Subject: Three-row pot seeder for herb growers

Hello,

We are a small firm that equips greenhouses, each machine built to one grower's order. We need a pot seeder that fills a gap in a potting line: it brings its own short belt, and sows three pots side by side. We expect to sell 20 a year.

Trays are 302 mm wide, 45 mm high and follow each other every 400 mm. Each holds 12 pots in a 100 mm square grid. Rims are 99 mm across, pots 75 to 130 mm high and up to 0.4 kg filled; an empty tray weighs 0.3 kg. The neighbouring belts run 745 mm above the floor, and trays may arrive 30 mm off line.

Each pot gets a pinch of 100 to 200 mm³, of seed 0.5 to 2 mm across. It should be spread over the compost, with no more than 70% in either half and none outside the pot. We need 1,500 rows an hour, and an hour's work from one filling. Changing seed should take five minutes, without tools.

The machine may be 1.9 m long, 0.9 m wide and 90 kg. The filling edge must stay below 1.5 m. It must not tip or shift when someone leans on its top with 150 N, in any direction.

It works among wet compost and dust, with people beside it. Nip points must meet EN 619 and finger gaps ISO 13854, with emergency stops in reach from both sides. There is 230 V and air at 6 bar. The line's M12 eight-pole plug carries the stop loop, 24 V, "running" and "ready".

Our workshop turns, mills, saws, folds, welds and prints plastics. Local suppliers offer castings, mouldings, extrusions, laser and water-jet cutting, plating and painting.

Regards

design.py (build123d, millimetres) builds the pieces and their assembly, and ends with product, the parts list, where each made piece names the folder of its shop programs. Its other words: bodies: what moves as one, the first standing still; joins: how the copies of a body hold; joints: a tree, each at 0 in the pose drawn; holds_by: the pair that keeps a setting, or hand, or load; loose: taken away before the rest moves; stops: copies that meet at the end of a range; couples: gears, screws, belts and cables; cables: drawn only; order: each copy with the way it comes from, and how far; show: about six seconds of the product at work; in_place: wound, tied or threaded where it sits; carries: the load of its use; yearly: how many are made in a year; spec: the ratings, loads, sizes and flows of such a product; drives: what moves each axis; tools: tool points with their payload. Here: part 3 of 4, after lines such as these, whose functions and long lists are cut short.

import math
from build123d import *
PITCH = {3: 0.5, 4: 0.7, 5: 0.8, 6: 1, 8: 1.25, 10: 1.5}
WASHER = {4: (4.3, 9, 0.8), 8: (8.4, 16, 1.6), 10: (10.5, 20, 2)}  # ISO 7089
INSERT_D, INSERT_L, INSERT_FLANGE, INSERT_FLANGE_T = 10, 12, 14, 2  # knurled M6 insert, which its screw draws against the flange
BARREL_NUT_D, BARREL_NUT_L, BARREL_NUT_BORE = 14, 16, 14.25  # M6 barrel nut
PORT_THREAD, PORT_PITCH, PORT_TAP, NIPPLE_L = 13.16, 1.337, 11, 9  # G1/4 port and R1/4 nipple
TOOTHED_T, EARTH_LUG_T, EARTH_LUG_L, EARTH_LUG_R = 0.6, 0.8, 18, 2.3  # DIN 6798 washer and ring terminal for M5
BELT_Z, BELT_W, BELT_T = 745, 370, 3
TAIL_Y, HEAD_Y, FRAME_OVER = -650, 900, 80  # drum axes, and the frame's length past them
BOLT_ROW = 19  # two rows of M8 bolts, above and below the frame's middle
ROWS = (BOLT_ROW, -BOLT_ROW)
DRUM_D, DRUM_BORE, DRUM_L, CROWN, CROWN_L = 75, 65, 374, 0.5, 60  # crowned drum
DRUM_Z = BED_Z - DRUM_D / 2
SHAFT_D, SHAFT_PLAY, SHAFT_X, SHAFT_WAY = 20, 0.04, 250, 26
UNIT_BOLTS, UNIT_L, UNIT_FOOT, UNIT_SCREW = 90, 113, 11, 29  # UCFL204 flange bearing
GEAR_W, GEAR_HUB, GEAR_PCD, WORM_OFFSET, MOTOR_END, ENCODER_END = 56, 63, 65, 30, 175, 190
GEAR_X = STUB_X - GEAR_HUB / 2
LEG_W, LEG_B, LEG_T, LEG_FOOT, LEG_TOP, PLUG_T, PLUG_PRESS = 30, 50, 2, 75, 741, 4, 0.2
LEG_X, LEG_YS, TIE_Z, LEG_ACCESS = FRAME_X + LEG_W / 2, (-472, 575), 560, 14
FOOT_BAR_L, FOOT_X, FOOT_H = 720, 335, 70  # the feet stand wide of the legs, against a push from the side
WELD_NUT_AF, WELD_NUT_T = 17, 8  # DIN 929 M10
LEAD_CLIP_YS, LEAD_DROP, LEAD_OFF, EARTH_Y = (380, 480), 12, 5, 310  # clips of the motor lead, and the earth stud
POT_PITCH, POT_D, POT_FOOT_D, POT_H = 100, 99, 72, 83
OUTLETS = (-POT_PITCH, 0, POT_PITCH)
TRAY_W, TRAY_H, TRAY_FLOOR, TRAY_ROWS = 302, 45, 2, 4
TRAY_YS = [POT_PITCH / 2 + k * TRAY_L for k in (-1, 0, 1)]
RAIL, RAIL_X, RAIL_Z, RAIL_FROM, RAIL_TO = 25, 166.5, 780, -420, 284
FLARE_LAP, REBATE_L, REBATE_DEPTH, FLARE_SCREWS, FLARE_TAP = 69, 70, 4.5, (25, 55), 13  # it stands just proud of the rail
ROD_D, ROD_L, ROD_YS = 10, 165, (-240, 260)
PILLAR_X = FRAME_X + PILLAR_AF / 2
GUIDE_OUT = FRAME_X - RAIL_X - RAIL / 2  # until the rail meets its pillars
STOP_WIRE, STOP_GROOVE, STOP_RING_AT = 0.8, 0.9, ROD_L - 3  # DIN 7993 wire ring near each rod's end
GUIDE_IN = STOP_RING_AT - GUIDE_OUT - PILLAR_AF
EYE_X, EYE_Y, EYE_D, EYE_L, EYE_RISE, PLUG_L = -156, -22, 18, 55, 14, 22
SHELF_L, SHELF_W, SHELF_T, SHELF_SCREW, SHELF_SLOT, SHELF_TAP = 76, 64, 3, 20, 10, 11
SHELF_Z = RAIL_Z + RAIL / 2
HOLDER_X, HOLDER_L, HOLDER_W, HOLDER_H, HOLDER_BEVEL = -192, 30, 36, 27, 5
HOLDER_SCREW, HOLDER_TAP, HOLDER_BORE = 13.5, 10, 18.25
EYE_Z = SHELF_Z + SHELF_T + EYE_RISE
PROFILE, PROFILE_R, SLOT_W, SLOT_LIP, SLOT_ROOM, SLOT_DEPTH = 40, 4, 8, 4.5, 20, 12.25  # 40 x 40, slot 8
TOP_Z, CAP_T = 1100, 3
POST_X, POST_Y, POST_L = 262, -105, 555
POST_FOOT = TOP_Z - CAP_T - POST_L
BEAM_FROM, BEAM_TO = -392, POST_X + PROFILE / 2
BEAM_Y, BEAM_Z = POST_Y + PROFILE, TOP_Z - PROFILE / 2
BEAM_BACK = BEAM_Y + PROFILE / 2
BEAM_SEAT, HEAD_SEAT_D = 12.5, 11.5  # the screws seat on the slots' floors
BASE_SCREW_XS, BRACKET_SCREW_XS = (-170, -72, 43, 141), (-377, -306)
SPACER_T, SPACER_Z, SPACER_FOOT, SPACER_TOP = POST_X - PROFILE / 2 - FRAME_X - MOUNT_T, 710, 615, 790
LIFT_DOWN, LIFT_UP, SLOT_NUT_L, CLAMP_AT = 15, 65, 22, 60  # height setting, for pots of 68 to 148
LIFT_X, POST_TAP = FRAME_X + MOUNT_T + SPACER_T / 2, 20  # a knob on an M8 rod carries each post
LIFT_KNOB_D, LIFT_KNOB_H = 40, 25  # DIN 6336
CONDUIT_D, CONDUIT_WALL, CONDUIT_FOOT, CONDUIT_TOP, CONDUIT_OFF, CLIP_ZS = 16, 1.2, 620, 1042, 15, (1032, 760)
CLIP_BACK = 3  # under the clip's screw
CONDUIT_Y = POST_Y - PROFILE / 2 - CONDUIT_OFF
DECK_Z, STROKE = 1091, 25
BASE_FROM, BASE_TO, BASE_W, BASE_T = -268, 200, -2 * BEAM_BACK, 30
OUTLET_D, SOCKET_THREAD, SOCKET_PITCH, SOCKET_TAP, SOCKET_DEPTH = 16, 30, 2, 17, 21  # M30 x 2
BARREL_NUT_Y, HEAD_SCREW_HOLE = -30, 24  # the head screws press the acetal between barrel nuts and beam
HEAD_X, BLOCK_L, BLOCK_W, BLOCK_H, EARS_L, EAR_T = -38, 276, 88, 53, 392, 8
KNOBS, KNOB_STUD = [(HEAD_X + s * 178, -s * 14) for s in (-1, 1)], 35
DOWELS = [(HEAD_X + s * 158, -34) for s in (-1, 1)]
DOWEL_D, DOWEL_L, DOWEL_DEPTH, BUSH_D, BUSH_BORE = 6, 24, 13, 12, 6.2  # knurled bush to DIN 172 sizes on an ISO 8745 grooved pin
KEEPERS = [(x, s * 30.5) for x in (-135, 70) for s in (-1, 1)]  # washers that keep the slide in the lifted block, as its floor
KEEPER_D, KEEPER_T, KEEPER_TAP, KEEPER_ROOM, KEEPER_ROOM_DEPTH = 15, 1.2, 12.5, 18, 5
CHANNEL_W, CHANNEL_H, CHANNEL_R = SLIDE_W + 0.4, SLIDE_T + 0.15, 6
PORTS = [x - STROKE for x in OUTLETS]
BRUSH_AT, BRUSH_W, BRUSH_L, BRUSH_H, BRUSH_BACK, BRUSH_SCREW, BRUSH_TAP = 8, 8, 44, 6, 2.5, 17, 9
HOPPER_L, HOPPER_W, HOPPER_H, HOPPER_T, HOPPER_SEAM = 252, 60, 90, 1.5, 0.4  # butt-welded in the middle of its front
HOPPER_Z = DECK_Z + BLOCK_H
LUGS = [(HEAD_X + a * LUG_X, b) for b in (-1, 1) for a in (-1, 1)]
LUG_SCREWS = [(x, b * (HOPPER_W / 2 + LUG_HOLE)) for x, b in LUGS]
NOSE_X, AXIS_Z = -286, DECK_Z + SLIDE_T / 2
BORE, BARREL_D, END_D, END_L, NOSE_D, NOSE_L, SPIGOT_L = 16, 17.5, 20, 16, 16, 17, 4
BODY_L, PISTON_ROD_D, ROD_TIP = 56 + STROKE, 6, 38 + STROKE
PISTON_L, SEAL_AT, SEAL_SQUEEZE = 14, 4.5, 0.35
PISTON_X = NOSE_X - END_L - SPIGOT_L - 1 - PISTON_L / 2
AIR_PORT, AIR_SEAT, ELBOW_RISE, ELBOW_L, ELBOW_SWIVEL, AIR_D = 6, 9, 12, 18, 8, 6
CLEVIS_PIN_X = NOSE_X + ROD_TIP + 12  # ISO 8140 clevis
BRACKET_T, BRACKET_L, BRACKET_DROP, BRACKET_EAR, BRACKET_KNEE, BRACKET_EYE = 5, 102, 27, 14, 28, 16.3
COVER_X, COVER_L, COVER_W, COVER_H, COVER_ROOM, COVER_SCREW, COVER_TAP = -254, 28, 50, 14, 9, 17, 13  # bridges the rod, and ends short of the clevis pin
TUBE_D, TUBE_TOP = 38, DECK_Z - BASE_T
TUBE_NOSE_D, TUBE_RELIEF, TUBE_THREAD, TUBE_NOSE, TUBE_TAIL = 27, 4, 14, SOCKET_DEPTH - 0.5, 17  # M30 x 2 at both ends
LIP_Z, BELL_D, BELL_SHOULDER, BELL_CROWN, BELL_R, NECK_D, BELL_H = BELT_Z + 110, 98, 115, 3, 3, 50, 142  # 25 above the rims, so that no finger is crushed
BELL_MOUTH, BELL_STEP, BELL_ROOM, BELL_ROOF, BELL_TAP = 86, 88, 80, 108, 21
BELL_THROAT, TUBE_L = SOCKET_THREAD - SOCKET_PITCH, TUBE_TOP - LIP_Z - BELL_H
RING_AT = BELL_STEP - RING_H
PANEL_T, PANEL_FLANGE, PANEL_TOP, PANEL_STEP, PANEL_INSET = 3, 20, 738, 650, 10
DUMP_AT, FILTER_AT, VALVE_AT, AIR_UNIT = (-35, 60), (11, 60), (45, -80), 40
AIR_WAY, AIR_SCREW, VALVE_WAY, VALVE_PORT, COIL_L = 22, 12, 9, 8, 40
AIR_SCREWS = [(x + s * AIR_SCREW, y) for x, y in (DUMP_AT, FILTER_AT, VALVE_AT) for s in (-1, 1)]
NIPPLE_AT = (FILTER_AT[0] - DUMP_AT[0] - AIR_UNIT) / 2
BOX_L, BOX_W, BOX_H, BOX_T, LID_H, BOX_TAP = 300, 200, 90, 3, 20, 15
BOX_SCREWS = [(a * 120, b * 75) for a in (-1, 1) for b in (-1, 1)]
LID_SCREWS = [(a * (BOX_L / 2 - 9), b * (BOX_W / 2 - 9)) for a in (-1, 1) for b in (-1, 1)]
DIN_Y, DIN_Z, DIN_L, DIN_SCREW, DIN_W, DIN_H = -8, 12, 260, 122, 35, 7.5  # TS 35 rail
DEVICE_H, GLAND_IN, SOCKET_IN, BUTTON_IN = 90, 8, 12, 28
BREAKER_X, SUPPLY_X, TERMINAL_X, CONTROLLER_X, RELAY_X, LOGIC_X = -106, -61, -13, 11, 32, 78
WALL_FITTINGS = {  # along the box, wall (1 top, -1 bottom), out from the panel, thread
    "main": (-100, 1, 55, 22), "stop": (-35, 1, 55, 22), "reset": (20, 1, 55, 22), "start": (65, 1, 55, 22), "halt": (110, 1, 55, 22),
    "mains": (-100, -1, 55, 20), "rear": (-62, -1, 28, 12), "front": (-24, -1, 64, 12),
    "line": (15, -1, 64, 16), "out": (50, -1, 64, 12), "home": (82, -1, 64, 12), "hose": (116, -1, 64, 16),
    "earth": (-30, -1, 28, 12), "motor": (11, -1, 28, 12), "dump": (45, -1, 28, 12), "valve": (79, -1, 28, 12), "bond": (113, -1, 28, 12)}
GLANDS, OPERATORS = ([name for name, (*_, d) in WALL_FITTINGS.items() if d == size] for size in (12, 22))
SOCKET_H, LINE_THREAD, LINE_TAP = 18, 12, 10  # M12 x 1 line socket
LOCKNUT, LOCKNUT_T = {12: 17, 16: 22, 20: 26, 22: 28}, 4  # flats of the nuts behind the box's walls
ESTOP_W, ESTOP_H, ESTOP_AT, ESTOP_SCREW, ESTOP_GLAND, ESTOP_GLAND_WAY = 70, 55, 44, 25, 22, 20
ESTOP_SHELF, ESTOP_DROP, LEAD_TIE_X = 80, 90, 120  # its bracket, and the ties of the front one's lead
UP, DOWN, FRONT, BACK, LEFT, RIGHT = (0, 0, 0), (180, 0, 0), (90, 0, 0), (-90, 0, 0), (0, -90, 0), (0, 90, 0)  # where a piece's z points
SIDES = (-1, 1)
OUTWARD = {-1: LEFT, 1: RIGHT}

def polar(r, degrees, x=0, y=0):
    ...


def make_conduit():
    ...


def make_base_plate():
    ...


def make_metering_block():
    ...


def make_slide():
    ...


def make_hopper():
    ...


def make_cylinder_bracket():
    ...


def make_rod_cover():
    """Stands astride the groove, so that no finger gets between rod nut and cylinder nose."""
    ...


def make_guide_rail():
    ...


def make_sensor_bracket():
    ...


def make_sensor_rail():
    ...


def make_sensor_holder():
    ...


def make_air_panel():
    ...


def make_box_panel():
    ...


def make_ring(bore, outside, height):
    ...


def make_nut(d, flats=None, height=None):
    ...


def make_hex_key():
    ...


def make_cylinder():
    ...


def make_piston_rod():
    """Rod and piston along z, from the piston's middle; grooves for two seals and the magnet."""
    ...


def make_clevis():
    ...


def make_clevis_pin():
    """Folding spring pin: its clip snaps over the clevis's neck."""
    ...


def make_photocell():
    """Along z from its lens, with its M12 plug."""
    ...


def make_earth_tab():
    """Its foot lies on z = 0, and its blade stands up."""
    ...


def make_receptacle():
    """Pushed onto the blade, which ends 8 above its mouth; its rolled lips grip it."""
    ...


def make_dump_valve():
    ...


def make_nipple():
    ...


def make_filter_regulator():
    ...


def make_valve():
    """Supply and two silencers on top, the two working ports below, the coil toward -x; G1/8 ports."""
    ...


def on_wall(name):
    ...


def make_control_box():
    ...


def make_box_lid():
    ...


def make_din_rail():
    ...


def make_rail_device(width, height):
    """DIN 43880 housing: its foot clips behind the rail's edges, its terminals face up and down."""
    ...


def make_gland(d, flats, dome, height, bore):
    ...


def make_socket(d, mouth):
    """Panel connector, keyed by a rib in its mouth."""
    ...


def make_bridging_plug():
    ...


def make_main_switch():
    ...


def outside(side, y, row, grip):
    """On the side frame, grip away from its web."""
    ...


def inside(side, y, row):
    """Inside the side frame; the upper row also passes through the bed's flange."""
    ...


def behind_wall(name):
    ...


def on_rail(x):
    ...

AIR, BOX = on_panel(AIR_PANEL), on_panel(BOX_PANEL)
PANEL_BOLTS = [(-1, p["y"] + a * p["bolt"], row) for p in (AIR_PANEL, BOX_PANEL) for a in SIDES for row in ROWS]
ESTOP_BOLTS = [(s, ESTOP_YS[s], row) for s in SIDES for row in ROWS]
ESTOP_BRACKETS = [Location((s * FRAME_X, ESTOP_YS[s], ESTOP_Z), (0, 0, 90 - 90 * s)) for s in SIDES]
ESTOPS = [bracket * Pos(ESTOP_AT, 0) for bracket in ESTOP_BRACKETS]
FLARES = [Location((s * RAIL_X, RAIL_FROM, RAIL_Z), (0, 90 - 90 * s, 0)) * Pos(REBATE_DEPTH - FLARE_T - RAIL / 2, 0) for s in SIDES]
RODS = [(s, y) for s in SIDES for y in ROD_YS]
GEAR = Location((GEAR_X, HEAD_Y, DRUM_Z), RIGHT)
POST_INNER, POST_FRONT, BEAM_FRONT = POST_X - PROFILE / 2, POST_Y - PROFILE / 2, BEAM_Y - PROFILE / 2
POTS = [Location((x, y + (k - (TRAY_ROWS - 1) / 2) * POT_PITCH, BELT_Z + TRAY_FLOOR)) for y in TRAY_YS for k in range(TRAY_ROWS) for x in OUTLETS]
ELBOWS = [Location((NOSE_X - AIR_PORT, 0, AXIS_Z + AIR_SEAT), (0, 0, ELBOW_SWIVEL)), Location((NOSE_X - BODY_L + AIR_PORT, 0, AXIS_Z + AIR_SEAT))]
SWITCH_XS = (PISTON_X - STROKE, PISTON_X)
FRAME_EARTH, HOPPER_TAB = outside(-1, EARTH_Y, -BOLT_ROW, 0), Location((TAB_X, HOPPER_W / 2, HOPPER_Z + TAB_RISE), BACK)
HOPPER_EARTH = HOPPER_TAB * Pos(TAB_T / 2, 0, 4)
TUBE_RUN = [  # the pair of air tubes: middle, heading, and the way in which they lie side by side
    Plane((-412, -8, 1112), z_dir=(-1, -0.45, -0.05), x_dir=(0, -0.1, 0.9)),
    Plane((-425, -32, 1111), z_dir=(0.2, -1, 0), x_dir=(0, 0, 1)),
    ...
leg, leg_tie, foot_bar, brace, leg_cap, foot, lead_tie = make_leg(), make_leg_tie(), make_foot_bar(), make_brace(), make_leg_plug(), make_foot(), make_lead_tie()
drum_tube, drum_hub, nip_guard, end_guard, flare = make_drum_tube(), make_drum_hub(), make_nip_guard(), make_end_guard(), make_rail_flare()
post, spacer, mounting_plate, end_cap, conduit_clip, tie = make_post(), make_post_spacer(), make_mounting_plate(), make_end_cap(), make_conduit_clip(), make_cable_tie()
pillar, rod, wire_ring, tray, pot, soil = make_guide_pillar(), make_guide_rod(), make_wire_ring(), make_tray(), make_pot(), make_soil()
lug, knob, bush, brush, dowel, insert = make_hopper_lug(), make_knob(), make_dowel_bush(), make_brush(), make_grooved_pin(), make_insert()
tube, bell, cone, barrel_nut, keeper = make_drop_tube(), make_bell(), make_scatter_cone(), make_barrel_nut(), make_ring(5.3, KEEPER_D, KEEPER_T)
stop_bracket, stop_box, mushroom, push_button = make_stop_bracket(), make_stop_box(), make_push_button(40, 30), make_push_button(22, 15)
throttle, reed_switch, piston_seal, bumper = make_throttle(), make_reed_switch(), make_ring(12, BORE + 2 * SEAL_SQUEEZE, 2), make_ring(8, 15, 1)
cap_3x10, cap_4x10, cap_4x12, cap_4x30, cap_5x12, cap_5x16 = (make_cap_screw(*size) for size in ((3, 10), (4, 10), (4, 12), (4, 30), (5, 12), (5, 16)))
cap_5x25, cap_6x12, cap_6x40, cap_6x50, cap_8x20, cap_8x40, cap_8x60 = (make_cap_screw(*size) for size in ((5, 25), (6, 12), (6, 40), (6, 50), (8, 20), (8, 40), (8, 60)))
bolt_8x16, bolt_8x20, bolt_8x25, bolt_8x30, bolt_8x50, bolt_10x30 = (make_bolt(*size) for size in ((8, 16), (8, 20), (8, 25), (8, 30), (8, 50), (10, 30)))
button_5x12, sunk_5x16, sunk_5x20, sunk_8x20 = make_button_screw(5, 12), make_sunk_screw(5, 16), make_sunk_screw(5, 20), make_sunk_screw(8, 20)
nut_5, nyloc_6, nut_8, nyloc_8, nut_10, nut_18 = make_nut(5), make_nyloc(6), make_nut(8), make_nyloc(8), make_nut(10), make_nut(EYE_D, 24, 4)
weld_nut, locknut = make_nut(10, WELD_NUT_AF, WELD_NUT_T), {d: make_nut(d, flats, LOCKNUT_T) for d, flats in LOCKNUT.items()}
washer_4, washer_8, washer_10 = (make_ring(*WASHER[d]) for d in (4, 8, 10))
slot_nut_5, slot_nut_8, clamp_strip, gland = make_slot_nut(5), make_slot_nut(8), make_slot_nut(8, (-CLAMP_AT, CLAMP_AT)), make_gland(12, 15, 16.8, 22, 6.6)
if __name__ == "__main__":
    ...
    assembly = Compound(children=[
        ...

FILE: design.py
        *[Location((s * POST_X, BEAM_FRONT - SLOT_LIP, BEAM_Z), (-90, 0, 90)) * slot_nut_8 for s in SIDES],  # Beam nut
        *[Location((s * POST_X, BEAM_BACK - BEAM_SEAT, BEAM_Z), BACK) * washer_8 for s in SIDES],  # Beam washer
        *[Location((s * POST_X, BEAM_BACK - BEAM_SEAT + WASHER[8][2], BEAM_Z), BACK) * cap_8x40 for s in SIDES],  # Beam screw
        *[Location((s * POST_X, POST_Y, TOP_Z - CAP_T)) * end_cap for s in SIDES],  # End cap
        *[Location((x, BEAM_Y, BEAM_Z), way) * end_cap for x, way in ((BEAM_FROM, LEFT), (BEAM_TO, RIGHT))],  # End cap
        Location((-POST_X, CONDUIT_Y, CONDUIT_FOOT)) * make_conduit(),  # Conduit-1
        *[Location((-POST_X, POST_FRONT, z), FRONT) * conduit_clip for z in CLIP_ZS],  # Conduit clip
        *[Location((-POST_X, POST_FRONT - CLIP_BACK, z), FRONT) * button_5x12 for z in CLIP_ZS],  # Clip screw
        *[Location((-POST_X, POST_FRONT + SLOT_LIP, z), (90, 0, 90)) * slot_nut_5 for z in CLIP_ZS],  # Clip nut
        *[Location(TUBE_RUN[k]) * tie for k in (0, 2, 4)],  # Cable tie
        Location((DOWELS[0][0], BEAM_BACK - PROFILE_R, TOP_Z)) * make_hex_key(),  # Hex key-1

        Location((0, 0, DECK_Z)) * make_base_plate(),  # Base plate-1
        *[Location((x, BARREL_NUT_Y - (BARREL_NUT_BORE - BARREL_NUT_D) / 2, BEAM_Z)) * barrel_nut for x in BASE_SCREW_XS],  # Barrel nut
        *[Location((x, y, DECK_Z - BASE_T), DOWN) * insert for x, y in KNOBS],  # Insert
        *[Location((x, BEAM_FRONT + BEAM_SEAT, BEAM_Z), FRONT) * cap_6x50 for x in BASE_SCREW_XS],  # Head screw
        *[Location((x, y, DECK_Z - DOWEL_DEPTH)) * dowel for x, y in DOWELS],  # Dowel
        Location((0, 0, DECK_Z)) * make_slide(),  # Slide-1
        Location((0, 0, DECK_Z)) * make_metering_block(),  # Metering block-1
        *[Location((x, y, DECK_Z), DOWN) * keeper for x, y in KEEPERS],  # Keeper
        *[Location((x, y, DECK_Z - KEEPER_T), DOWN) * button_5x12 for x, y in KEEPERS],  # Keeper screw
        *[Location((x, y, DECK_Z + EAR_T)) * bush for x, y in DOWELS],  # Dowel bush
        *[Location((x, y, DECK_Z + EAR_T)) * knob for x, y in KNOBS],  # Knob
        *[Location((x + BRUSH_AT, 0, DECK_Z + CHANNEL_H + BRUSH_H)) * brush for x in PORTS],  # Brush
        *[Location((x + BRUSH_AT, BRUSH_SCREW, DECK_Z + CHANNEL_H + BRUSH_H - BRUSH_BACK), DOWN) * cap_3x10 for x in PORTS],  # Brush screw
        Location((HEAD_X, 0, HOPPER_Z)) * make_hopper(),  # Hopper-1
        *[Location((x, b * HOPPER_W / 2, HOPPER_Z), (0, 0, 90 - 90 * b)) * lug for x, b in LUGS],  # Hopper lug
        *[Location((x, y, HOPPER_Z + HOPPER_T)) * cap_5x16 for x, y in LUG_SCREWS],  # Hopper screw
        HOPPER_TAB * make_earth_tab(),  # Earth tab-1
        HOPPER_EARTH * make_receptacle(),  # Earth plug-1
        *[Location((x, 0, TUBE_TOP)) * tube for x in OUTLETS],  # Drop tube
        *[Location((x, 0, LIP_Z)) * bell for x in OUTLETS],  # Bell
        *[Location((x, 0, LIP_Z + RING_AT)) * cone for x in OUTLETS],  # Scatter cone

        Location((NOSE_X, 0, AXIS_Z)) * make_cylinder_bracket(),  # Cylinder bracket-1
        *[Location((x, BEAM_FRONT + BEAM_SEAT, BEAM_Z), FRONT) * cap_6x40 for x in BRACKET_SCREW_XS],  # Bracket screw
        *[Location((x, BEAM_BACK + BRACKET_T, BEAM_Z), BACK) * nyloc_6 for x in BRACKET_SCREW_XS],  # Bracket nut
        Location((NOSE_X, 0, AXIS_Z)) * make_cylinder(),  # Cylinder-1
        Location((NOSE_X, 0, AXIS_Z), RIGHT) * make_ring(PISTON_ROD_D + 0.06, 8, NOSE_L - 4),  # Rod bush-1
        Location((NOSE_X + NOSE_L, 0, AXIS_Z), LEFT) * make_ring(PISTON_ROD_D - 2 * SEAL_SQUEEZE, 11, 3),  # Rod seal-1
        *[Location((NOSE_X - BODY_L / 2 + s * (BODY_L / 2 - END_L - SPIGOT_L), 0, AXIS_Z), OUTWARD[-s]) * bumper for s in SIDES],  # Bumper
        Location((PISTON_X, 0, AXIS_Z), RIGHT) * make_piston_rod(),  # Piston rod-1
        *[Location((PISTON_X + s * SEAL_AT - 1, 0, AXIS_Z), RIGHT) * piston_seal for s in SIDES],  # Piston seal
        Location((PISTON_X - 1, 0, AXIS_Z), RIGHT) * make_ring(12, BORE - 0.6, 2),  # Piston magnet-1
        Location((NOSE_X + BRACKET_T, 0, AXIS_Z), (0, 90, 30)) * make_nut(NOSE_D),  # Nose nut-1
        Location((CLEVIS_PIN_X - 24, 0, AXIS_Z), LEFT) * make_nut(6, height=3),  # Rod nut-1
        Location((CLEVIS_PIN_X, 0, AXIS_Z)) * make_clevis(),  # Clevis-1
        Location((CLEVIS_PIN_X, 0, AXIS_Z + 6)) * make_clevis_pin(),  # Clevis pin-1
        Location((COVER_X, 0, DECK_Z)) * make_rod_cover(),  # Rod cover-1
        *[Location((COVER_X, s * COVER_SCREW, DECK_Z + COVER_H)) * cap_5x25 for s in SIDES],  # Cover screw
        *[elbow * throttle for elbow in ELBOWS],  # Throttle
        *[Location((x, 0, AXIS_Z), RIGHT) * reed_switch for x in SWITCH_XS],  # Reed switch

        *[Location((s * PILLAR_X, y, RAIL_Z), (0, 0, s * 90)) * pillar for s, y in RODS],  # Guide pillar
        *[inside(s, y, row) * bolt_8x16 for s, y in RODS for row in ROWS],  # Pillar bolt
        *[Location((s * PILLAR_X, y, RAIL_Z + ROD_D / 2 + 20)) * bolt_8x20 for s, y in RODS],  # Guide bolt
        *[Location((s * (RAIL_X + RAIL / 2), y, RAIL_Z), OUTWARD[s]) * rod for s, y in RODS],  # Guide rod
        *[Location((s * (RAIL_X - RAIL / 2), y, RAIL_Z), OUTWARD[-s]) * sunk_5x20 for s, y in RODS],  # Rod screw
        *[Location((s * (RAIL_X + RAIL / 2 + STOP_RING_AT), y, RAIL_Z), OUTWARD[s]) * wire_ring for s, y in RODS],  # Stop ring
        Location((-RAIL_X, 0, RAIL_Z), (0, 180, 0)) * make_sensor_rail(),  # Sensor rail-1
        Location((RAIL_X, 0, RAIL_Z)) * make_guide_rail(),  # Guide rail-1
        *[place * flare for place in FLARES],  # Rail flare
        *[place * Location((0, y, 0), LEFT) * sunk_5x16 for place in FLARES for y in FLARE_SCREWS],  # Flare screw
        Location((-RAIL_X, EYE_Y, SHELF_Z)) * make_sensor_bracket(),  # Sensor bracket-1
        *[Location((-RAIL_X, EYE_Y + s * SHELF_SCREW, SHELF_Z + SHELF_T)) * button_5x12 for s in SIDES],  # Sensor bracket screw
        Location((HOLDER_X, EYE_Y, SHELF_Z + SHELF_T)) * make_sensor_holder(),  # Sensor holder-1
        *[Location((HOLDER_X, EYE_Y + s * HOLDER_SCREW, SHELF_Z), DOWN) * washer_4 for s in SIDES],  # Holder washer
        *[Location((HOLDER_X, EYE_Y + s * HOLDER_SCREW, SHELF_Z - WASHER[4][2]), DOWN) * cap_4x12 for s in SIDES],  # Holder screw
        Location((EYE_X, EYE_Y, EYE_Z), LEFT) * make_photocell(),  # Photocell-1
        *[Location((HOLDER_X + s * HOLDER_L / 2, EYE_Y, EYE_Z), (0, s * 90, 30)) * nut_18 for s in SIDES],  # Photocell nut

        AIR * make_air_panel(),  # Air panel-1
        AIR * Location(DUMP_AT) * make_dump_valve(),  # Dump valve-1
        AIR * Location((DUMP_AT[0] + AIR_UNIT / 2 + NIPPLE_AT, DUMP_AT[1], AIR_WAY), RIGHT) * make_nipple(),  # Nipple-1
        AIR * Location(FILTER_AT) * make_filter_regulator(),  # Filter regulator-1
        AIR * Location(VALVE_AT) * make_valve(),  # Valve-1
        *[AIR * Location((x, y, -PANEL_T), DOWN) * cap_4x10 for x, y in AIR_SCREWS],  # Air screw
        BOX * make_box_panel(),  # Box panel-1
        *[outside(*b, PANEL_T) * bolt_8x20 for b in PANEL_BOLTS],  # Panel bolt
        BOX * make_control_box(),  # Control box-1
        *[BOX * Location((x, y, -PANEL_T), DOWN) * cap_5x16 for x, y in BOX_SCREWS],  # Box screw
        BOX * Location((0, 0, BOX_H + LID_H), DOWN) * make_box_lid(),  # Box lid-1
        *[BOX * Location((x, y, BOX_H + LID_H)) * cap_4x30 for x, y in LID_SCREWS],  # Lid screw
        BOX * Location((0, DIN_Y, DIN_Z)) * make_din_rail(),  # DIN rail-1
        *[BOX * Location((s * DIN_SCREW, DIN_Y, DIN_Z + 1)) * cap_4x10 for s in SIDES],  # Rail screw
        on_rail(BREAKER_X) * make_rail_device(18, 68),  # Breaker-1
        on_rail(SUPPLY_X) * make_rail_device(70, 55),  # Power supply-1
        on_rail(TERMINAL_X) * make_rail_device(24, 42),  # Terminals-1
        on_rail(CONTROLLER_X) * make_rail_device(22, 60),  # Motor controller-1
        on_rail(RELAY_X) * make_rail_device(18, 60),  # Stop relay-1
        on_rail(LOGIC_X) * make_rail_device(72, 55),  # Logic relay-1
        BOX * on_wall("hose") * make_gland(16, 19, 21.3, 25, 10.2),  # Hose gland-1
        *[BOX * on_wall(name) * gland for name in GLANDS],  # Gland
        BOX * on_wall("mains") * make_socket(20, 14),  # Mains inlet-1
        BOX * on_wall("line") * make_socket(16, LINE_THREAD),  # Line socket-1
        BOX * on_wall("line") * Pos(0, 0, SOCKET_H) * make_bridging_plug(),  # Bridging plug-1
        BOX * on_wall("main") * make_main_switch(),  # Main switch-1
        BOX * on_wall("stop") * mushroom,  # Stop button-1
        BOX * on_wall("reset") * push_button,  # Reset button-1
        BOX * on_wall("start") * push_button,  # Start button-1
        BOX * on_wall("halt") * push_button,  # Halt button-1
        *[behind_wall(name) * locknut[12] for name in GLANDS],  # Locknut M12
        *[behind_wall(name) * locknut[16] for name in ("hose", "line")],  # Locknut M16
        behind_wall("mains") * locknut[20],  # Locknut M20-1
        *[behind_wall(name) * locknut[22] for name in OPERATORS],  # Locknut M22
        *[place * stop_bracket for place in ESTOP_BRACKETS],  # Stop bracket
        *[outside(*b, PANEL_T) * bolt_8x20 for b in ESTOP_BOLTS],  # Stop bracket bolt
        *[place * stop_box for place in ESTOPS],  # Stop box
        *[place * Pos(0, 0, ESTOP_H) * mushroom for place in ESTOPS],  # Stop head
        *[place * Location((0, s * ESTOP_SCREW, -PANEL_T), DOWN) * cap_4x10 for place in ESTOPS for s in SIDES],  # Stop box screw
        *[Location((s * LEAD_TIE_X, LEG_YS[0], TIE_Z)) * lead_tie for s in SIDES],  # Lead tie

        *[Location((0, y, BELT_Z)) * tray for y in TRAY_YS],  # Tray
        *[place * pot for place in POTS],  # Pot
        *[place * soil for place in POTS],  # Soil
    ])


# ---------------------------------------------------------------- product
def copies(name, last, first=1):
    return [f"{name}-{k}" for k in range(first, last + 1)]


def made(name, material, finish, **more):
    return {name: {"folder": name.lower().replace(" ", "_"), "material": material, "finish": finish, **more}}


def bought(name, finish, grams, **more):
    return {"bought": name, "finish": finish, "grams": grams, **more}


def thread(male, d, start, end, pitch=None):
    return {"male": male, "d": d, "pitch": pitch or PITCH[d], "from": list(start), "to": list(end)}


def put(names, way=(0, 0, 1), travel=60):
    return {"put": [names] if isinstance(names, str) else names, "from": list(way), "travel": travel}


def from_sides(name, sides, travel=60, first=1):
    """Two steps: the copies that come from the left, then those from the right."""
    return [put([f"{name}-{first + k}" for k, side in enumerate(sides) if side == s], (s, 0, 0), travel) for s in SIDES if s in sides]

def from_below(name, sides, first=1, along=0):
    """Two steps: up between the side frames, then along the belt if need be, and out to the frame on each copy's side."""
    return [{"put": step["put"], "path": [[-40 * step["from"][0], 0, 0], *([[0, along, 0]] if along else []), [0, 0, -90]]} for step in from_sides(name, sides, first=first)]


def at(place, point, heading, body="frame"):
    """A cable's point and heading, given in the coordinates of a place."""
    tip = (place * Location(point)).position
    return [body, list(tip), list((place * Location(Vector(point) + Vector(heading))).position - tip)]


def terminal(x, wall, z, leaving):
    """A terminal in the upper (1) or lower (-1) face of the row of devices, z above the rail."""
    return at(BOX, (x, DIN_Y + wall * DEVICE_H / 2, DIN_Z + DIN_H + z), (0, wall if leaving else -wall, 0))


def jumper(a, b, wall, z, colour, reach=14):
    crown = at(BOX, ((a + b) / 2, DIN_Y + wall * (DEVICE_H / 2 + reach), DIN_Z + DIN_H + z), (math.copysign(1, b - a), 0, 0))
    return {"d": 2, "finish": f"{colour} plastic", "through": [terminal(a, wall, z, True), crown, terminal(b, wall, z, False)]}


def into_box(name):
    """A lead's sheath, through its gland."""
    return [at(BOX * on_wall(name), (0, 0, depth), (0, 0, -1)) for depth in (27, -GLAND_IN)]


def to_terminal(name, x, z):
    """From a fitting in the wall to a terminal; a long way runs along the row of devices."""
    start, wall = WALL_FITTINGS[name][:2]
    way = math.copysign(1, x - start)
    lane = [at(BOX, (along, DIN_Y + wall * (DEVICE_H / 2 + 14), DIN_Z + DIN_H + z), (way, 0, 0)) for along in (start + way * 22, x - way * 14)]
    return [*(lane if abs(x - start) > 45 else []), terminal(x, wall, z, False)]


def tail(name, depth, pin, x, z, colour):
    """One core, from a sheath's end or from a pin of a button or socket."""
    return {"d": 2, "finish": f"{colour} plastic", "through": [at(BOX * on_wall(name), (pin, 0, -depth), (0, 0, -1)), *to_terminal(name, x, z)]}


def lug_end(place, leaving, body):
    return at(place, (-EARTH_LUG_L, 0, EARTH_LUG_R), (-1 if leaving else 1, 0, 0), body)


def air_tube(elbow, s, straight):
    port = (VALVE_AT[0] - s * VALVE_PORT, VALVE_AT[1] - 30, VALVE_WAY)
    return {"d": AIR_D, "finish": AIR_BLUE, "through": [
        *[at(elbow, (-run, 0, ELBOW_RISE), (-1, 0, 0), "portal") for run in (ELBOW_L, straight)],
        *[at(Location(plane), (s * AIR_D / 2, 0, 0), (0, 0, 1), "portal") for plane in TUBE_RUN],
        ["frame", [-POST_X + s * 4, CONDUIT_Y - 20, 400], [0, -0.3, -1]], ["frame", [-250 + s * 4, -280, 310], [0.1, -1, 0]], at(AIR, port, (0, 1, 0))]}


def down_post(across, depth, top, bottom, x):
    """Down the left post's rear slot, then hanging free at x, as slack for the height setting."""
    slot = (-POST_X + across, BEAM_FRONT - depth)
    return [["portal", [slot[0], BEAM_FRONT + 4, top], [0, -1, -0.4]], ["portal", [*slot, top - 24], [0, 0, -1]], ["portal", [*slot, bottom + 30], [0, 0, -1]],
            ["portal", [slot[0], BEAM_FRONT + 8, bottom], [0, 1, -1]], ["portal", [x, BEAM_FRONT + 20, bottom - 70], [0, 0, -1]], ["portal", [x, BEAM_FRONT + 10, 345], [0, 0, -1]]]


def switch_lead(x, s, name):
    return {"d": 3.4, "finish": "grey plastic", "through": [
        ["portal", [x, BARREL_D / 2 + 3, AXIS_Z - 3], [0, 0, -1]], ["portal", [-300 + s * 3, -40, BEAM_Z - 24], [0.6, -1, 0]],
        *down_post(s * 1.8, 8, BEAM_Z - 26, 670, -270 + s * 3), ["frame", [-274 + s * 3, -20 + s * 8, 255 - s * 8], [0, 1, 0]], *into_box(name)]}


WHITE, BLUE, AIR_BLUE, BLACK, GREY = "#eeeeea plastic", "#2f6096 paint", "#2a62c8 plastic", "black plastic", "#c4c8cc plastic"
STAINLESS, ALUMINIUM, ZINC = "stainless steel", "aluminium", "zinc steel"
ACETAL, S235, SS304, SS303, AL6061, AL6063, AL5052 = ("acetal (POM)", "mild steel S235", "stainless steel 304", "stainless steel 303",
                                                      "aluminium 6061-T6", "aluminium 6063-T6", "aluminium 5052-H32")
FREE_CUTTING = "free-cutting steel 11SMnPb30"
CYLINDER = "pneumatic cylinder ISO 6432 16 x 25, double-acting, magnetic piston, 10 bar"
GEAR_MOTOR = "worm gear motor 24 V 60 W, 3000 rpm, size 030 gearbox 80:1, 14 mm hollow shaft, Hall encoder of 12 pulses a motor turn, IP65"
STOP_STATION = "emergency stop station IP65, latching mushroom with break contact, in its box with gland"
FLANGE_UNIT = "flange bearing unit UCFL204, sealed"
X, Y, Z, NEG_X, NEG_Y, NEG_Z = (1, 0, 0), (0, 1, 0), (0, 0, 1), (-1, 0, 0), (0, -1, 0), (0, 0, -1)
PE, PLUS, ZERO = TERMINAL_X - 8, TERMINAL_X, TERMINAL_X + 8  # the three tiered terminals
LOOP = 35  # height of their top tiers, which only pass the stop loop on
UPPER = {name: LOGIC_X + x for name, x in {"24 V": -32, "0 V": -24, "go": -16, "creep": -8, "air": 0, "safe": 8, "start": 24, "halt": 32}.items()}  # the logic relay's terminals
LOWER = {name: LOGIC_X + x for name, x in {"line": -32, "ready": -24, "out": -16, "valve": 0, "home": 8, "encoder": 16, "photocell": 32}.items()}
HUB_NAMES = ["Drive hub-1", *copies("Drum hub", 3)]
PER_TRAY = TRAY_ROWS * len(OUTLETS)
ROW_TURN = math.degrees(POT_PITCH / (DRUM_D / 2 + BELT_T / 2))
LIFT_TURN = PITCH[8] / 360
PORT_THREADS = {s: thread(False, PORT_THREAD, (s * AIR_UNIT / 2, 0, AIR_WAY), (s * (AIR_UNIT / 2 - PORT_TAP), 0, AIR_WAY), PORT_PITCH) for s in SIDES}
BUTTON_THREADS = [thread(True, 22, (0, 0, 0), (0, 0, -10), 1.5)]
PANEL_THREADS = [thread(False, 4, (s * AIR_SCREW, 0, 0), (s * AIR_SCREW, 0, 10)) for s in SIDES]

product = {
    "name": "Three-outlet pot seeder",
    "yearly": 20,
    "pieces": {
        **made("Post", AL6063, ALUMINIUM), **made("Beam", AL6063, ALUMINIUM),
        **made("Post spacer", S235, "black paint"), **made("Mounting plate", AL6061, BLUE), **made("Lift plate", AL6061, ALUMINIUM),
        **made("Conduit", "PVC", "#7c878a plastic"),
        **made("Base plate", ACETAL, WHITE, threads=[thread(False, SOCKET_THREAD, (x, 0, -BASE_T), (x, 0, SOCKET_TAP - BASE_T), SOCKET_PITCH) for x in OUTLETS]),
        **made("Metering block", ACETAL, WHITE), **made("Slide", SS304, STAINLESS), **made("Rod cover", ACETAL, WHITE),
        **made("Hopper", SS304, STAINLESS), **made("Hopper lug", SS304, STAINLESS), **made("Cylinder bracket", SS304, STAINLESS),
        **made("Drop tube", ACETAL, WHITE, threads=[thread(True, SOCKET_THREAD, (0, 0, start), (0, 0, end), SOCKET_PITCH)
                                                    for start, end in ((TUBE_RELIEF, TUBE_THREAD + 1.5), (-TUBE_L - TUBE_RELIEF, -TUBE_L - TUBE_TAIL))]),
        **made("Bell", ACETAL, WHITE, threads=[thread(False, SOCKET_THREAD, (0, 0, BELL_H), (0, 0, BELL_H - BELL_TAP), SOCKET_PITCH)]),
        **made("Scatter cone", "PETG", WHITE),
        **made("Guide rail", AL6061, ALUMINIUM), **made("Sensor rail", AL6061, ALUMINIUM), **made("Rail flare", AL5052, ALUMINIUM), **made("Guide rod", SS303, STAINLESS),
        **made("Guide pillar", FREE_CUTTING, "brass"),  # the colour of yellow-passivated zinc
        **made("Sensor bracket", SS304, STAINLESS), **made("Sensor holder", ACETAL, "#8fa9b5 plastic"),
        **made("Left frame", S235, BLUE), **made("Right frame", S235, BLUE), **made("Bed", "galvanised steel DX51D", ZINC),
        **made("Leg", S235, BLUE), **made("Leg tie", S235, BLUE), **made("Foot bar", S235, BLUE), **made("Brace", S235, BLUE),
        **made("Nip guard", AL5052, ALUMINIUM), **made("End guard", AL5052, ALUMINIUM), **made("Plough", ACETAL, WHITE), **made("Plough stay", AL6061, ALUMINIUM),
        **made("Drum tube", AL6061, ALUMINIUM), **made("Drum hub", AL6061, ALUMINIUM), **made("Drive hub", AL6061, ALUMINIUM),
        **made("Drive shaft", SS303, STAINLESS), **made("Tail shaft", SS303, STAINLESS),
        **made("Torque arm", S235, ZINC), **made("Arm spacer", FREE_CUTTING, ZINC), **made("Tension block", S235, ZINC),
        **made("Frame stay", FREE_CUTTING, ZINC), **made("Nut plate", S235, ZINC),
        **made("Air panel", AL5052, ALUMINIUM), **made("Box panel", AL5052, ALUMINIUM), **made("Stop bracket", AL5052, ALUMINIUM),

        "Cylinder": bought(CYLINDER, ALUMINIUM, 75, threads=[thread(True, NOSE_D, (0, 0, 0), (NOSE_L, 0, 0), 1.5),
                           *[thread(False, 5, (x, 0, AIR_SEAT), (x, 0, AIR_SEAT - 4.5)) for x in (-AIR_PORT, AIR_PORT - BODY_L)]]),
        "Piston rod": bought(CYLINDER, STAINLESS, 24, threads=[thread(True, 6, (0, 0, NOSE_X + ROD_TIP - PISTON_X - 16), (0, 0, NOSE_X + ROD_TIP - PISTON_X))]),
        "Rod bush": bought(CYLINDER, "bronze", 2),
        "Rod seal": bought(CYLINDER, "black rubber", 0.3, material="rubber NBR"),
        "Piston seal": bought(CYLINDER, "black rubber", 0.2, material="rubber NBR"),
        "Piston magnet": bought(CYLINDER, "dark grey plastic", 0.6),
        "Bumper": bought(CYLINDER, "yellow plastic", 0.2),
        "Throttle": bought("one-way throttle elbow M5, 6 mm push-in", "nickel", 10, threads=[thread(True, 5, (0, 0, 0), (0, 0, -3.5))]),
        "Reed switch": bought("cylinder reed switch 24 V with two-core lead and band clip", "grey plastic", 6),
        "Clevis": bought("rod clevis ISO 8140 M6", STAINLESS, 16, threads=[thread(False, 6, (-24, 0, 0), (-12, 0, 0))]),
        "Clevis pin": bought("folding spring pin 6 x 12 for DIN 71752 clevis", STAINLESS, 4),
        "Knob": bought("star knob DIN 6336 25 with stud M6 x 35", BLACK, 14, threads=[thread(True, 6, (0, 0, 0), (0, 0, -KNOB_STUD))]),
        "Lift knob": bought("star knob DIN 6336 40 with brass bush M8, tapped through", BLACK, 28, threads=[thread(False, 8, (0, 0, 0), (0, 0, LIFT_KNOB_H))]),
        "Lift sleeve": bought("spacer sleeve 8.4 x 15 x 26", ALUMINIUM, 8.5),
        "Insert": bought("flanged knurled press-in insert for plastics M6, 10 x 12", "brass", 7, threads=[thread(False, 6, (0, 0, INSERT_FLANGE_T), (0, 0, -INSERT_L))]),
        "Barrel nut": bought("slotted barrel nut M6, 14 x 16", ZINC, 16, threads=[thread(False, 6, (0, -BARREL_NUT_D / 2, 0), (0, BARREL_NUT_D / 2, 0))]),
        "Keeper": bought("wide nylon washer 5.3 x 15 x 1.2", WHITE, 0.2, material="PA6"),
        "Dowel": bought("grooved pin ISO 8745 6 x 24", STAINLESS, 5),
        "Dowel bush": bought("knurled headed bush for plastics 6.2 x 12 x 10", STAINLESS, 7),
        "Brush": bought("antistatic nylon block brush 44 x 8", BLACK, 2),
        "End cap": bought("end cap for 40 x 40 profile, with ribbed peg", GREY, 5, material="PA6"),
        "Conduit clip": bought("conduit clip 16", "#6c7476 plastic", 5, material="PA6"),
        "Cable tie": bought("cable tie 4.6 wide", BLACK, 0.5, material="PA6"),
        "Hex key": bought("hex key 4 mm", "blackened steel", 12, prop=True),
        "Stop ring": bought("round wire snap ring DIN 7993 A 10", STAINLESS, 0.1, flexible=True),
        "Photocell": bought("photocell M18 x 1, adjustable background suppression, sees from 3 mm to a cut-off of 50, 24 V 30 mA PNP, with M12 plug", "#48707f plastic", 45, threads=[thread(True, EYE_D, (0, 0, 0), (0, 0, EYE_L), 1)]),
        "Photocell nut": bought("sensor nut M18 x 1", "#48707f plastic", 2, threads=[thread(False, EYE_D, (0, 0, 0), (0, 0, 4), 1)]),
        **{name: bought(f"slot nut, slot 8, M{d}", "blackened steel", 14, threads=[thread(False, d, (0, 0, 3), (0, 0, -6))])
           for name, d in (("Stop nut", 8), ("Beam nut", 8), ("Clip nut", 5))},
        "Clamp strip": bought("slot bar, slot 8, 142 long, two M8", ZINC, 105, threads=[thread(False, 8, (s * CLAMP_AT, 0, 3), (s * CLAMP_AT, 0, -6)) for s in SIDES]),

        "Belt": bought("two-ply polyurethane conveyor belt 370 x 3, with flush hook lacing and hinge pin", "#1f6e48 plastic", 4200, material="TPU"),
        "Bearing housing": bought(FLANGE_UNIT, "dark green paint", 350),
        "Bearing ring": bought(FLANGE_UNIT, "steel", 85, threads=[thread(False, 6, (14.5, 0, UNIT_SCREW), (SHAFT_D / 2, 0, UNIT_SCREW))]),
        "Bearing cap": bought("open snap-on safety cap for size 204 flange bearing", BLACK, 7, material="PP"),
        "Gear motor": bought(GEAR_MOTOR, "grey paint", 2400,
                             threads=[thread(False, 6, (*polar(GEAR_PCD / 2, a), GEAR_W / 2), (*polar(GEAR_PCD / 2, a), GEAR_W / 2 - 11)) for a in range(45, 360, 90)]),
        "Gear output": bought(GEAR_MOTOR, "steel", 160),
        "Shaft key": bought("parallel key DIN 6885 A 5 x 5 x 40", "steel", 8),
        "Shaft washer": bought("wide washer 5.3 x 20 x 1.5", ZINC, 3),
        "Drum key": bought("parallel key DIN 6885 A 6 x 6 x 28", "steel", 8),
        "Leg cap": bought("ribbed tube plug 50 x 30", BLACK, 8, material="HDPE"),
        "Foot": bought("levelling foot M10, swivelling pad with two 9 mm floor holes, stem held against pull", BLACK, 80, threads=[thread(True, 10, (0, 0, 21), (0, 0, FOOT_H))]),
        "Weld nut": bought("hexagon weld nut DIN 929 M10", BLUE, 10, material=S235, threads=[thread(False, 10, (0, 0, 0), (0, 0, WELD_NUT_T))]),
        "Lead tie": bought("cable tie 4.6 wide", BLACK, 1, material="PA6"),
        "Lead clip": bought("P-clip 6.5", BLACK, 1, material="PA6"),
        "Toothed washer": bought("toothed lock washer DIN 6798 A 5.3", ZINC, 0.3),
        "Earth lug": bought("ring terminal M5", "brass", 2),
        "Earth tab": bought("weld-on tab 6.3 x 0.8, angled", STAINLESS, 1, material=SS304),
        "Earth plug": bought("push-on receptacle 6.3, a spring clip", "brass", 1.5),

        "Dump valve": bought("lockable 3/2 solenoid soft-start and dump valve G1/4, IP65, 24 V 2.5 W, with coupling plug", "#b8322a plastic", 290, threads=[*PANEL_THREADS, PORT_THREADS[1]]),
        "Nipple": bought("double nipple R1/4, threads coated with sealant", "nickel", 17,
                         threads=[thread(True, PORT_THREAD, (0, 0, s * NIPPLE_AT), (0, 0, s * (NIPPLE_AT + NIPPLE_L)), PORT_PITCH) for s in SIDES]),
        "Filter regulator": bought("filter regulator G1/4, 0.5 to 8 bar, with gauge and 6 mm elbow", "dark grey plastic", 240, threads=[*PANEL_THREADS, PORT_THREADS[-1]]),
        "Valve": bought("5/2 solenoid valve G1/8, spring return, IP65, 24 V 2.5 W, with fittings and silencers", ALUMINIUM, 170, threads=PANEL_THREADS),
        "Control box": bought("IP65 enclosure 300 x 200 x 110, base, supplied with its holes", GREY, 650, material="PC V0", threads=[
            *[thread(False, 5, (x, y, 0), (x, y, BOX_TAP)) for x, y in BOX_SCREWS],
            *[thread(False, 4, (x, y, BOX_H), (x, y, BOX_H - 14)) for x, y in LID_SCREWS],
            *[thread(False, 4, (s * DIN_SCREW, DIN_Y, DIN_Z), (s * DIN_SCREW, DIN_Y, 1.5)) for s in SIDES]]),
        **{f"Locknut M{d}": bought(f"locknut M{d} x 1.5", GREY, 2, material="PA6", threads=[thread(False, d, (0, 0, 0), (0, 0, LOCKNUT_T), 1.5)]) for d in LOCKNUT},
        "Box lid": bought("IP65 enclosure 300 x 200 x 110, lid with gasket", GREY, 290, material="PC V0"),
        "DIN rail": bought("top-hat rail TS 35 x 7.5", ZINC, 90),
        "Breaker": bought("circuit breaker 1P+N 230 V C6", WHITE, 110),
        "Power supply": bought("rail power supply 230 V to 24 V 4 A", "dark grey plastic", 270),
        "Terminals": bought("tiered rail terminal blocks for 24 V, 0 V and earth", "#d0802a plastic", 50),
        "Motor controller": bought("DC motor controller 24 V 8 A with two speeds, dynamic brake and current limit", "dark green plastic", 90),
        "Stop relay": bought("emergency stop relay 24 V, three contacts 8 A, manual reset", "yellow plastic", 120),
        "Logic relay": bought("logic relay 24 V, 8 inputs with a 5 kHz counter, 6 outputs", "grey plastic", 190),
        "Mains inlet": bought("panel inlet 230 V 2P+E, IP67, M20", BLACK, 25, threads=[thread(True, 20, (0, 0, 0), (0, 0, -SOCKET_IN), 1.5)]),
        "Line socket": bought("panel socket M12, 8 poles, for the line's signals", "nickel", 20,
                              threads=[thread(True, 16, (0, 0, 0), (0, 0, -SOCKET_IN), 1.5), thread(False, LINE_THREAD, (0, 0, SOCKET_H), (0, 0, SOCKET_H - LINE_TAP), 1)]),
        "Bridging plug": bought("bridging plug M12, 8 poles", BLACK, 12, threads=[thread(True, LINE_THREAD, (0, 0, 0), (0, 0, 2.5 - LINE_TAP), 1)]),
        "Main switch": bought("rotary main switch 22 mm, two poles, 230 V 10 A, lockable", BLACK, 55, threads=BUTTON_THREADS),
        "Stop button": bought("emergency stop button 22 mm, latching, break contact", "red plastic", 50, threads=BUTTON_THREADS),
        "Reset button": bought("push button 22 mm, make contact", "blue plastic", 25, threads=BUTTON_THREADS),
        "Start button": bought("push button 22 mm, make contact", "green plastic", 25, threads=BUTTON_THREADS),
        "Halt button": bought("push button 22 mm, break contact", BLACK, 25, threads=BUTTON_THREADS),
        "Stop box": bought(STOP_STATION, "yellow plastic", 95, threads=[thread(False, 4, (0, s * ESTOP_SCREW, 0), (0, s * ESTOP_SCREW, 10)) for s in SIDES]),
        "Stop head": bought(STOP_STATION, "red plastic", 50),

        "Tray": bought("carrier tray for 12 pots", BLACK, 300, prop=True),
        "Pot": bought("plant pot 10 cm", "#54221e plastic", 8, prop=True),
        "Soil": bought("potting compost, 0.45 litre", "#2c1c15 rubber", 240, prop=True),

        "Lift rod": {"bought": "ROD M8x140", "finish": STAINLESS}, "Gland": {"bought": "GLAND M12"}, "Hose gland": {"bought": "GLAND M16"},
        **{name: {"bought": size, "finish": STAINLESS} for size, names in {
            "ISO4762 M3x10": ["Brush screw"], "ISO4762 M4x10": ["Air screw", "Rail screw", "Guard screw", "Stop box screw"], "ISO4762 M4x12": ["Holder screw"],
            "ISO4762 M4x30": ["Lid screw"], "ISO4762 M5x8": ["Earth screw"], "ISO4762 M5x12": ["Shaft screw", "Screw M5"], "ISO4762 M5x16": ["Hopper screw", "Box screw"],
            "ISO4762 M5x25": ["Plough screw", "Cover screw"], "ISO4762 M6x12": ["Gear screw"], "ISO4762 M6x40": ["Bracket screw"], "ISO4762 M6x50": ["Head screw"],
            "ISO4762 M8x20": ["Leg bolt", "Brace bolt"], "ISO4762 M8x40": ["Beam screw"], "ISO4762 M8x60": ["Post screw"],
            "ISO7380 M5x12": ["Clip screw", "Sensor bracket screw", "Keeper screw"],
            "ISO10642 M5x16": ["Flare screw"], "ISO10642 M5x20": ["Rod screw"], "ISO10642 M8x20": ["Spacer screw"],
            "ISO4017 M8x16": ["Pillar bolt", "Tension block bolt", "Arm bolt"], "ISO4017 M8x20": ["Guide bolt", "Panel bolt", "Stop bracket bolt"], "ISO4017 M8x25": ["Mount bolt"],
            "ISO4017 M8x30": ["Clamp bolt"], "ISO4017 M8x50": ["Jack screw"], "ISO4017 M10x30": ["Bearing bolt"],
            "ISO4026 M6x6": ["Bearing set screw"], "ISO4026 M6x8": ["Hub screw"], "ISO4026 M8x8": ["Stop screw"],
            "ISO4032 M5": ["Nut M5"], "ISO4032 M8": ["Frame nut", "Jack locknut", "Lift locknut"], "ISO4032 M10": ["Foot locknut"],
            "ISO7040 M6": ["Bracket nut"], "ISO7040 M8": ["Brace nut"], "ISO4035 M6": ["Rod nut"], "ISO4035 M16x1.5": ["Nose nut"],
            "ISO7089 M4": ["Holder washer"], "ISO7089 M8": ["Beam washer"], "ISO7089 M10": ["Bearing washer"],
        }.items() for name in names},
    },
    "bodies": {
        "frame": ["Bed-1"],
        "portal": [*copies("Post", 2), "Beam-1", *copies("Beam nut", 2), *copies("Beam washer", 2), *copies("Beam screw", 2), *copies("End cap", 4),
                   *copies("Stop nut", 4), *copies("Stop screw", 4), *copies("Lift plate", 4), *copies("Lift sleeve", 2), *copies("Post screw", 2),
                   "Conduit-1", *copies("Conduit clip", 2), *copies("Clip screw", 2), *copies("Clip nut", 2), *copies("Cable tie", 3), "Hex key-1",
                   "Base plate-1", *copies("Barrel nut", 4), *copies("Head screw", 4), *copies("Insert", 2), *copies("Dowel", 2),
                   "Metering block-1", *copies("Dowel bush", 2), *copies("Knob", 2), *copies("Brush", 3), *copies("Brush screw", 3), *copies("Keeper", 4), *copies("Keeper screw", 4),
                   "Hopper-1", *copies("Hopper lug", 4), *copies("Hopper screw", 4), "Earth tab-1", "Earth plug-1",
                   *copies("Drop tube", 3), *copies("Bell", 3), *copies("Scatter cone", 3),
                   "Rod cover-1", *copies("Cover screw", 2), "Cylinder bracket-1", *copies("Bracket screw", 2), *copies("Bracket nut", 2), "Cylinder-1", "Rod bush-1", "Rod seal-1", *copies("Bumper", 2), "Nose nut-1",
                   *copies("Throttle", 2), *copies("Reed switch", 2), *copies("Earth lug", 3, 2), "Toothed washer-3", "Earth screw-1"],
        "left knob": ["Lift knob-1"], "right knob": ["Lift knob-2"],
        "slide": ["Slide-1", "Clevis-1", "Clevis pin-1", "Rod nut-1", "Piston rod-1", *copies("Piston seal", 2), "Piston magnet-1"],
        "left guide": ["Sensor rail-1", "Rail flare-1", *copies("Flare screw", 2), *copies("Guide rod", 2), *copies("Rod screw", 2), *copies("Stop ring", 2),
                       "Sensor bracket-1", *copies("Sensor bracket screw", 2), "Sensor holder-1",
                       *copies("Holder washer", 2), *copies("Holder screw", 2), "Photocell-1", *copies("Photocell nut", 2)],
        "right guide": ["Guide rail-1", "Rail flare-2", *copies("Flare screw", 4, 3), *copies("Guide rod", 4, 3), *copies("Rod screw", 4, 3), *copies("Stop ring", 4, 3)],
        "drive drum": ["Drive shaft-1", "Drum tube-1", *HUB_NAMES[:2], "Drum key-1", "Gear output-1", "Shaft key-1", "Shaft washer-1", "Toothed washer-1", "Shaft screw-1",
                       *[c for name in ("Hub screw", "Bearing ring", "Bearing set screw") for c in copies(name, 2)]],
        "tail drum": ["Tail shaft-1", "Drum tube-2", *HUB_NAMES[2:], *[c for name in ("Hub screw", "Bearing ring", "Bearing set screw") for c in copies(name, 4, 3)]],
        "trays": [*copies("Tray", len(TRAY_YS)), *copies("Pot", len(POTS)), *copies("Soil", len(POTS))],
    },
    "joins": [
        *[[f"{name}-{(k + 1) // 2}", f"Leg-{k}", "weld"] for name in ("Leg tie", "Foot bar") for k in (1, 2, 3, 4)],  # MAG fillets
        *[[f"Weld nut-{k}", f"Foot bar-{(k + 1) // 2}", "weld"] for k in (1, 2, 3, 4)],  # MAG tacks
        *[[lug, "Hopper-1", "weld"] for lug in copies("Hopper lug", 4)],  # TIG
        ["Earth tab-1", "Hopper-1", "weld"],  # a spot weld
        ["Earth plug-1", "Earth tab-1", "clamp"],
        *[[f"Leg cap-{k}", f"Leg-{k}", "press"] for k in (1, 2, 3, 4)],
        *[[f"Leg cap-{k + 4}", f"Foot bar-{(k + 1) // 2}", "press"] for k in (1, 2, 3, 4)],
        *[[name, "Leg tie-1", "tie"] for name in copies("Lead tie", 2)],
        *[[hub, f"Drum tube-{k // 2 + 1}", "press"] for k, hub in enumerate(HUB_NAMES)],
        *[[cap, other, "press"] for cap, other in zip(copies("End cap", 4), ("Post-1", "Post-2", "Beam-1", "Beam-1"))],
        *[[f"Bearing cap-{k}", f"Bearing housing-{k}", "snap"] for k in (1, 2, 3, 4)],
        *[[name, "Base plate-1", "press"] for name in copies("Insert", 2) + copies("Dowel", 2)],
        *[[name, "Metering block-1", "press"] for name in copies("Dowel bush", 2)],
        *[[f"Scatter cone-{k}", f"Bell-{k}", "snap"] for k in (1, 2, 3)],
        *[[name, "Conduit-1", "clamp"] for name in copies("Conduit clip", 2)],
        *[[name, "Cylinder-1", "snap"] for name in copies("Reed switch", 2)],
        ["Rod bush-1", "Cylinder-1", "press"], ["Rod seal-1", "Cylinder-1", "press"],
        ["Clevis pin-1", "Clevis-1", "snap"],
        *[[f"Stop ring-{k}", f"Guide rod-{k}", "snap"] for k in (1, 2, 3, 4)],
        *[[f"{name}-1", "DIN rail-1", "snap"] for name in ("Breaker", "Power supply", "Terminals", "Motor controller", "Stop relay", "Logic relay")],
        ["Hex key-1", "Beam-1", "rests"],
        *[[f"Pot-{k + 1}", f"Tray-{k // PER_TRAY + 1}", "rests"] for k in range(len(POTS))],
        *[[f"Soil-{k + 1}", f"Pot-{k + 1}", "rests"] for k in range(len(POTS))],
    ],
    "joints": [
        #.
        {"name": "height", "type": "slide", "on": "frame", "moves": "portal", "at": [-POST_INNER, POST_Y, SPACER_Z], "axis": Z, "range": [-LIFT_DOWN, LIFT_UP],
         "holds_by": ["Post spacer-1", "Post-1"]},  # both posts are clamped, by two bolts each
        *[{"name": name, "type": "hinge", "on": "portal", "moves": name, "at": [s * LIFT_X, POST_Y, POST_FOOT], "axis": Z} for s, name in zip(SIDES, ("left knob", "right knob"))],
        {"name": "meter", "type": "slide", "on": "portal", "moves": "slide", "at": [NOSE_X, 0, AXIS_Z], "axis": X, "range": [-STROKE, 0]},
        {"name": "left guide", "type": "slide", "on": "frame", "moves": "left guide", "at": [-PILLAR_X, ROD_YS[0], RAIL_Z], "axis": X,
         "range": [-GUIDE_OUT, GUIDE_IN], "holds_by": ["Guide bolt-1", "Guide rod-1"]},  # the rear bolt clamps its rod too
        {"name": "right guide", "type": "slide", "on": "frame", "moves": "right guide", "at": [PILLAR_X, ROD_YS[0], RAIL_Z], "axis": NEG_X,
         "range": [-GUIDE_OUT, GUIDE_IN], "holds_by": ["Guide bolt-3", "Guide rod-3"]},  # the rear bolt clamps its rod too
        {"name": "belt", "type": "hinge", "on": "frame", "moves": "drive drum", "at": [0, HEAD_Y, DRUM_Z], "axis": NEG_X},
        {"name": "tail", "type": "hinge", "on": "frame", "moves": "tail drum", "at": [0, TAIL_Y, DRUM_Z], "axis": NEG_X},
        {"name": "feed", "type": "slide", "on": "frame", "moves": "trays", "at": [0, 0, BELT_Z], "axis": Y, "range": [0, 9 * POT_PITCH], "loose": True},
    ],
    "stops": [
        {"joint": "meter", "at": 0, "between": ["Piston rod-1", "Bumper-2"]},
        {"joint": "meter", "at": -STROKE, "between": ["Piston rod-1", "Bumper-1"]},
        {"joint": "height", "at": -LIFT_DOWN, "between": ["Stop nut-2", "Clamp strip-1"]},
        {"joint": "height", "at": LIFT_UP, "between": ["Stop nut-1", "Clamp strip-1"]},
        {"joint": "left guide", "at": -GUIDE_OUT, "between": ["Sensor rail-1", "Guide pillar-1"]},
        {"joint": "right guide", "at": -GUIDE_OUT, "between": ["Guide rail-1", "Guide pillar-3"]},
        {"joint": "left guide", "at": GUIDE_IN, "between": ["Stop ring-1", "Guide pillar-1"]},
        {"joint": "right guide", "at": GUIDE_IN, "between": ["Stop ring-3", "Guide pillar-3"]},
    ],
    "couples": [
        {"follows": "tail", "drive": "belt", "between": ["Drum tube-2", "Drum tube-1"], "belt": "Belt-1"},
        {"follows": "height", "drive": "left knob", "ratio": LIFT_TURN, "between": ["Lift rod-1", "Lift knob-1"]},
        {"follows": "right knob", "drive": "height", "ratio": 1 / LIFT_TURN, "between": ["Lift knob-2", "Lift rod-2"]},
    ],
    "drives": [
        {"joint": "meter", "by": ["Cylinder-1", "Piston rod-1"], "rated": 104, "peak": 120, "speed": 120},  # 6 bar on the rod side and on the full bore
        {"joint": "belt", "by": ["Gear motor-1", "Gear output-1"], "rated": 7, "peak": 7.6, "speed": 225},  # 0.19 N m x 80 x 0.46, peak at 3.5 A; 153 mm/s at the belt
    ],
    "tools": [{"on": "Slide-1", "at": [0, 0, DECK_Z], "payload_kg": 1.5}],  # the funnels bear most of the seed
    # Air, 6 bar, 5 l/min: G1/4 inlet, soft-start and dump valve, nipple, filter regulator, 5/2 valve, two blue tubes in the conduit, throttles, cylinder.
    # 230 V, 0.6 A: mains inlet, C6 breaker, main switch, power supply.
    # Earth: inlet, terminals, stud on the left frame; terminals, cylinder bracket (and through it cylinder and slide), push-on plug on the hopper. 0 V is earthed.
    # 24 V, 4 A, short-circuit proof: power supply, terminals, logic relay (0.1 A), stop relay (0.1 A), sensors and encoder (0.06 A), line socket.
    # Stop loop: stop relay, the box's stop button, front stop, rear stop, line socket (the line's stop buttons, or the bridging plug), stop relay.
    # The stop relay's contacts: 1 feeds the motor controller (3.2 A, limited to 3.5), 2 lies between output "air" and the dump valve (0.1 A), 3 gives input "safe".
    # Without "safe", or on Halt, the logic relay drops its run latch and every output. Reset closes the contacts and moves nothing: only Start sets the latch.
    # Outputs: "go" and "creep" to the motor controller, "air", "valve" to the 5/2 valve (0.1 A), "ready" to the line socket.
    # Inputs: "safe", "start", "halt", "out" and "home" (reed switches, leads in the left post's rear slot), "encoder", "line" (running).
    # Gear motor and its encoder: five-core black lead along the left frame. Line socket: the loop's two cores, 24 V, 0 V, "line" and "ready".
    "cables": [
        air_tube(ELBOWS[0], 1, 70), air_tube(ELBOWS[1], -1, 22),
        {"d": AIR_D, "finish": AIR_BLUE, "through": [at(AIR, (VALVE_AT[0], FILTER_AT[1] - 22, AIR_WAY), NEG_Y), at(AIR, (VALVE_AT[0], VALVE_AT[1] + 30, VALVE_WAY), NEG_Y)]},
        {"d": 10, "finish": "#6a6e6c plastic", "through": [
            ["left guide", [EYE_X - EYE_L - PLUG_L, EYE_Y, EYE_Z], NEG_X], ["frame", [-335, -45, 805], [-1, -0.6, -0.4]], ["frame", [-358, -75, 750], [0, -0.1, -1]],
            ["frame", [-330, -70, 655], [0.3, 0, -1]], ["frame", [-308, -80, 500], NEG_Z], ["frame", [-302, -96, 345], NEG_Z], ["frame", [-291, -56, 302], [0.25, 1, 0]], *into_box("hose")]},
        switch_lead(SWITCH_XS[0], -1, "home"), switch_lead(SWITCH_XS[1], 1, "out"),
        {"d": 6, "finish": "black rubber", "through": [
            at(GEAR, (ENCODER_END, WORM_OFFSET, 0), X), ["frame", [GEAR_X + 8, HEAD_Y - 30, 465], NEG_Y], ["frame", [-258, LEG_YS[1], 620], [0.2, -1, 0.6]],
            *[at(outside(-1, y + end, -BOLT_ROW, 0), (-LEAD_DROP, 0, LEAD_OFF), NEG_Y) for y in reversed(LEAD_CLIP_YS) for end in (8, -8)],
            ["frame", [-242, 290, 520], NEG_Z], ["frame", [-244, 275, 390], [0, -0.3, -1]], ["frame", [-245, 150, 310], NEG_Y], *into_box("motor")]},
        {"d": 5, "finish": "black rubber", "through": [
            at(ESTOPS[0], (0, 0, -ESTOP_GLAND), NEG_Z), ["frame", [-262, 700, 635], [0, -1, -0.5]], ["frame", [-265, LEG_YS[1], 620], [0.1, -1, 0.3]],
            ["frame", [-236, 430, 662], NEG_Y], ["frame", [-250, 296, 520], NEG_Z], ["frame", [-252, 275, 390], [0, -0.3, -1]], ["frame", [-248, 205, 335], NEG_Y], *into_box("rear")]},
        {"d": 5, "finish": "black rubber", "through": [
            at(ESTOPS[1], (0, 0, -ESTOP_GLAND), NEG_Z), ["frame", [245, -418, 610], [-0.5, -0.2, -1]],
            *[["frame", [s * (LEAD_TIE_X + 10), LEG_YS[0] + LEG_W / 2 + 3, TIE_Z], NEG_X] for s in (1, -1)],
            ["frame", [-182, -440, 490], [0, 0.2, -1]], ["frame", [-190, -330, 290], [-0.1, 1, -0.5]], ["frame", [-262, 30, 235], [-0.2, 1, 0]], *into_box("front")]},
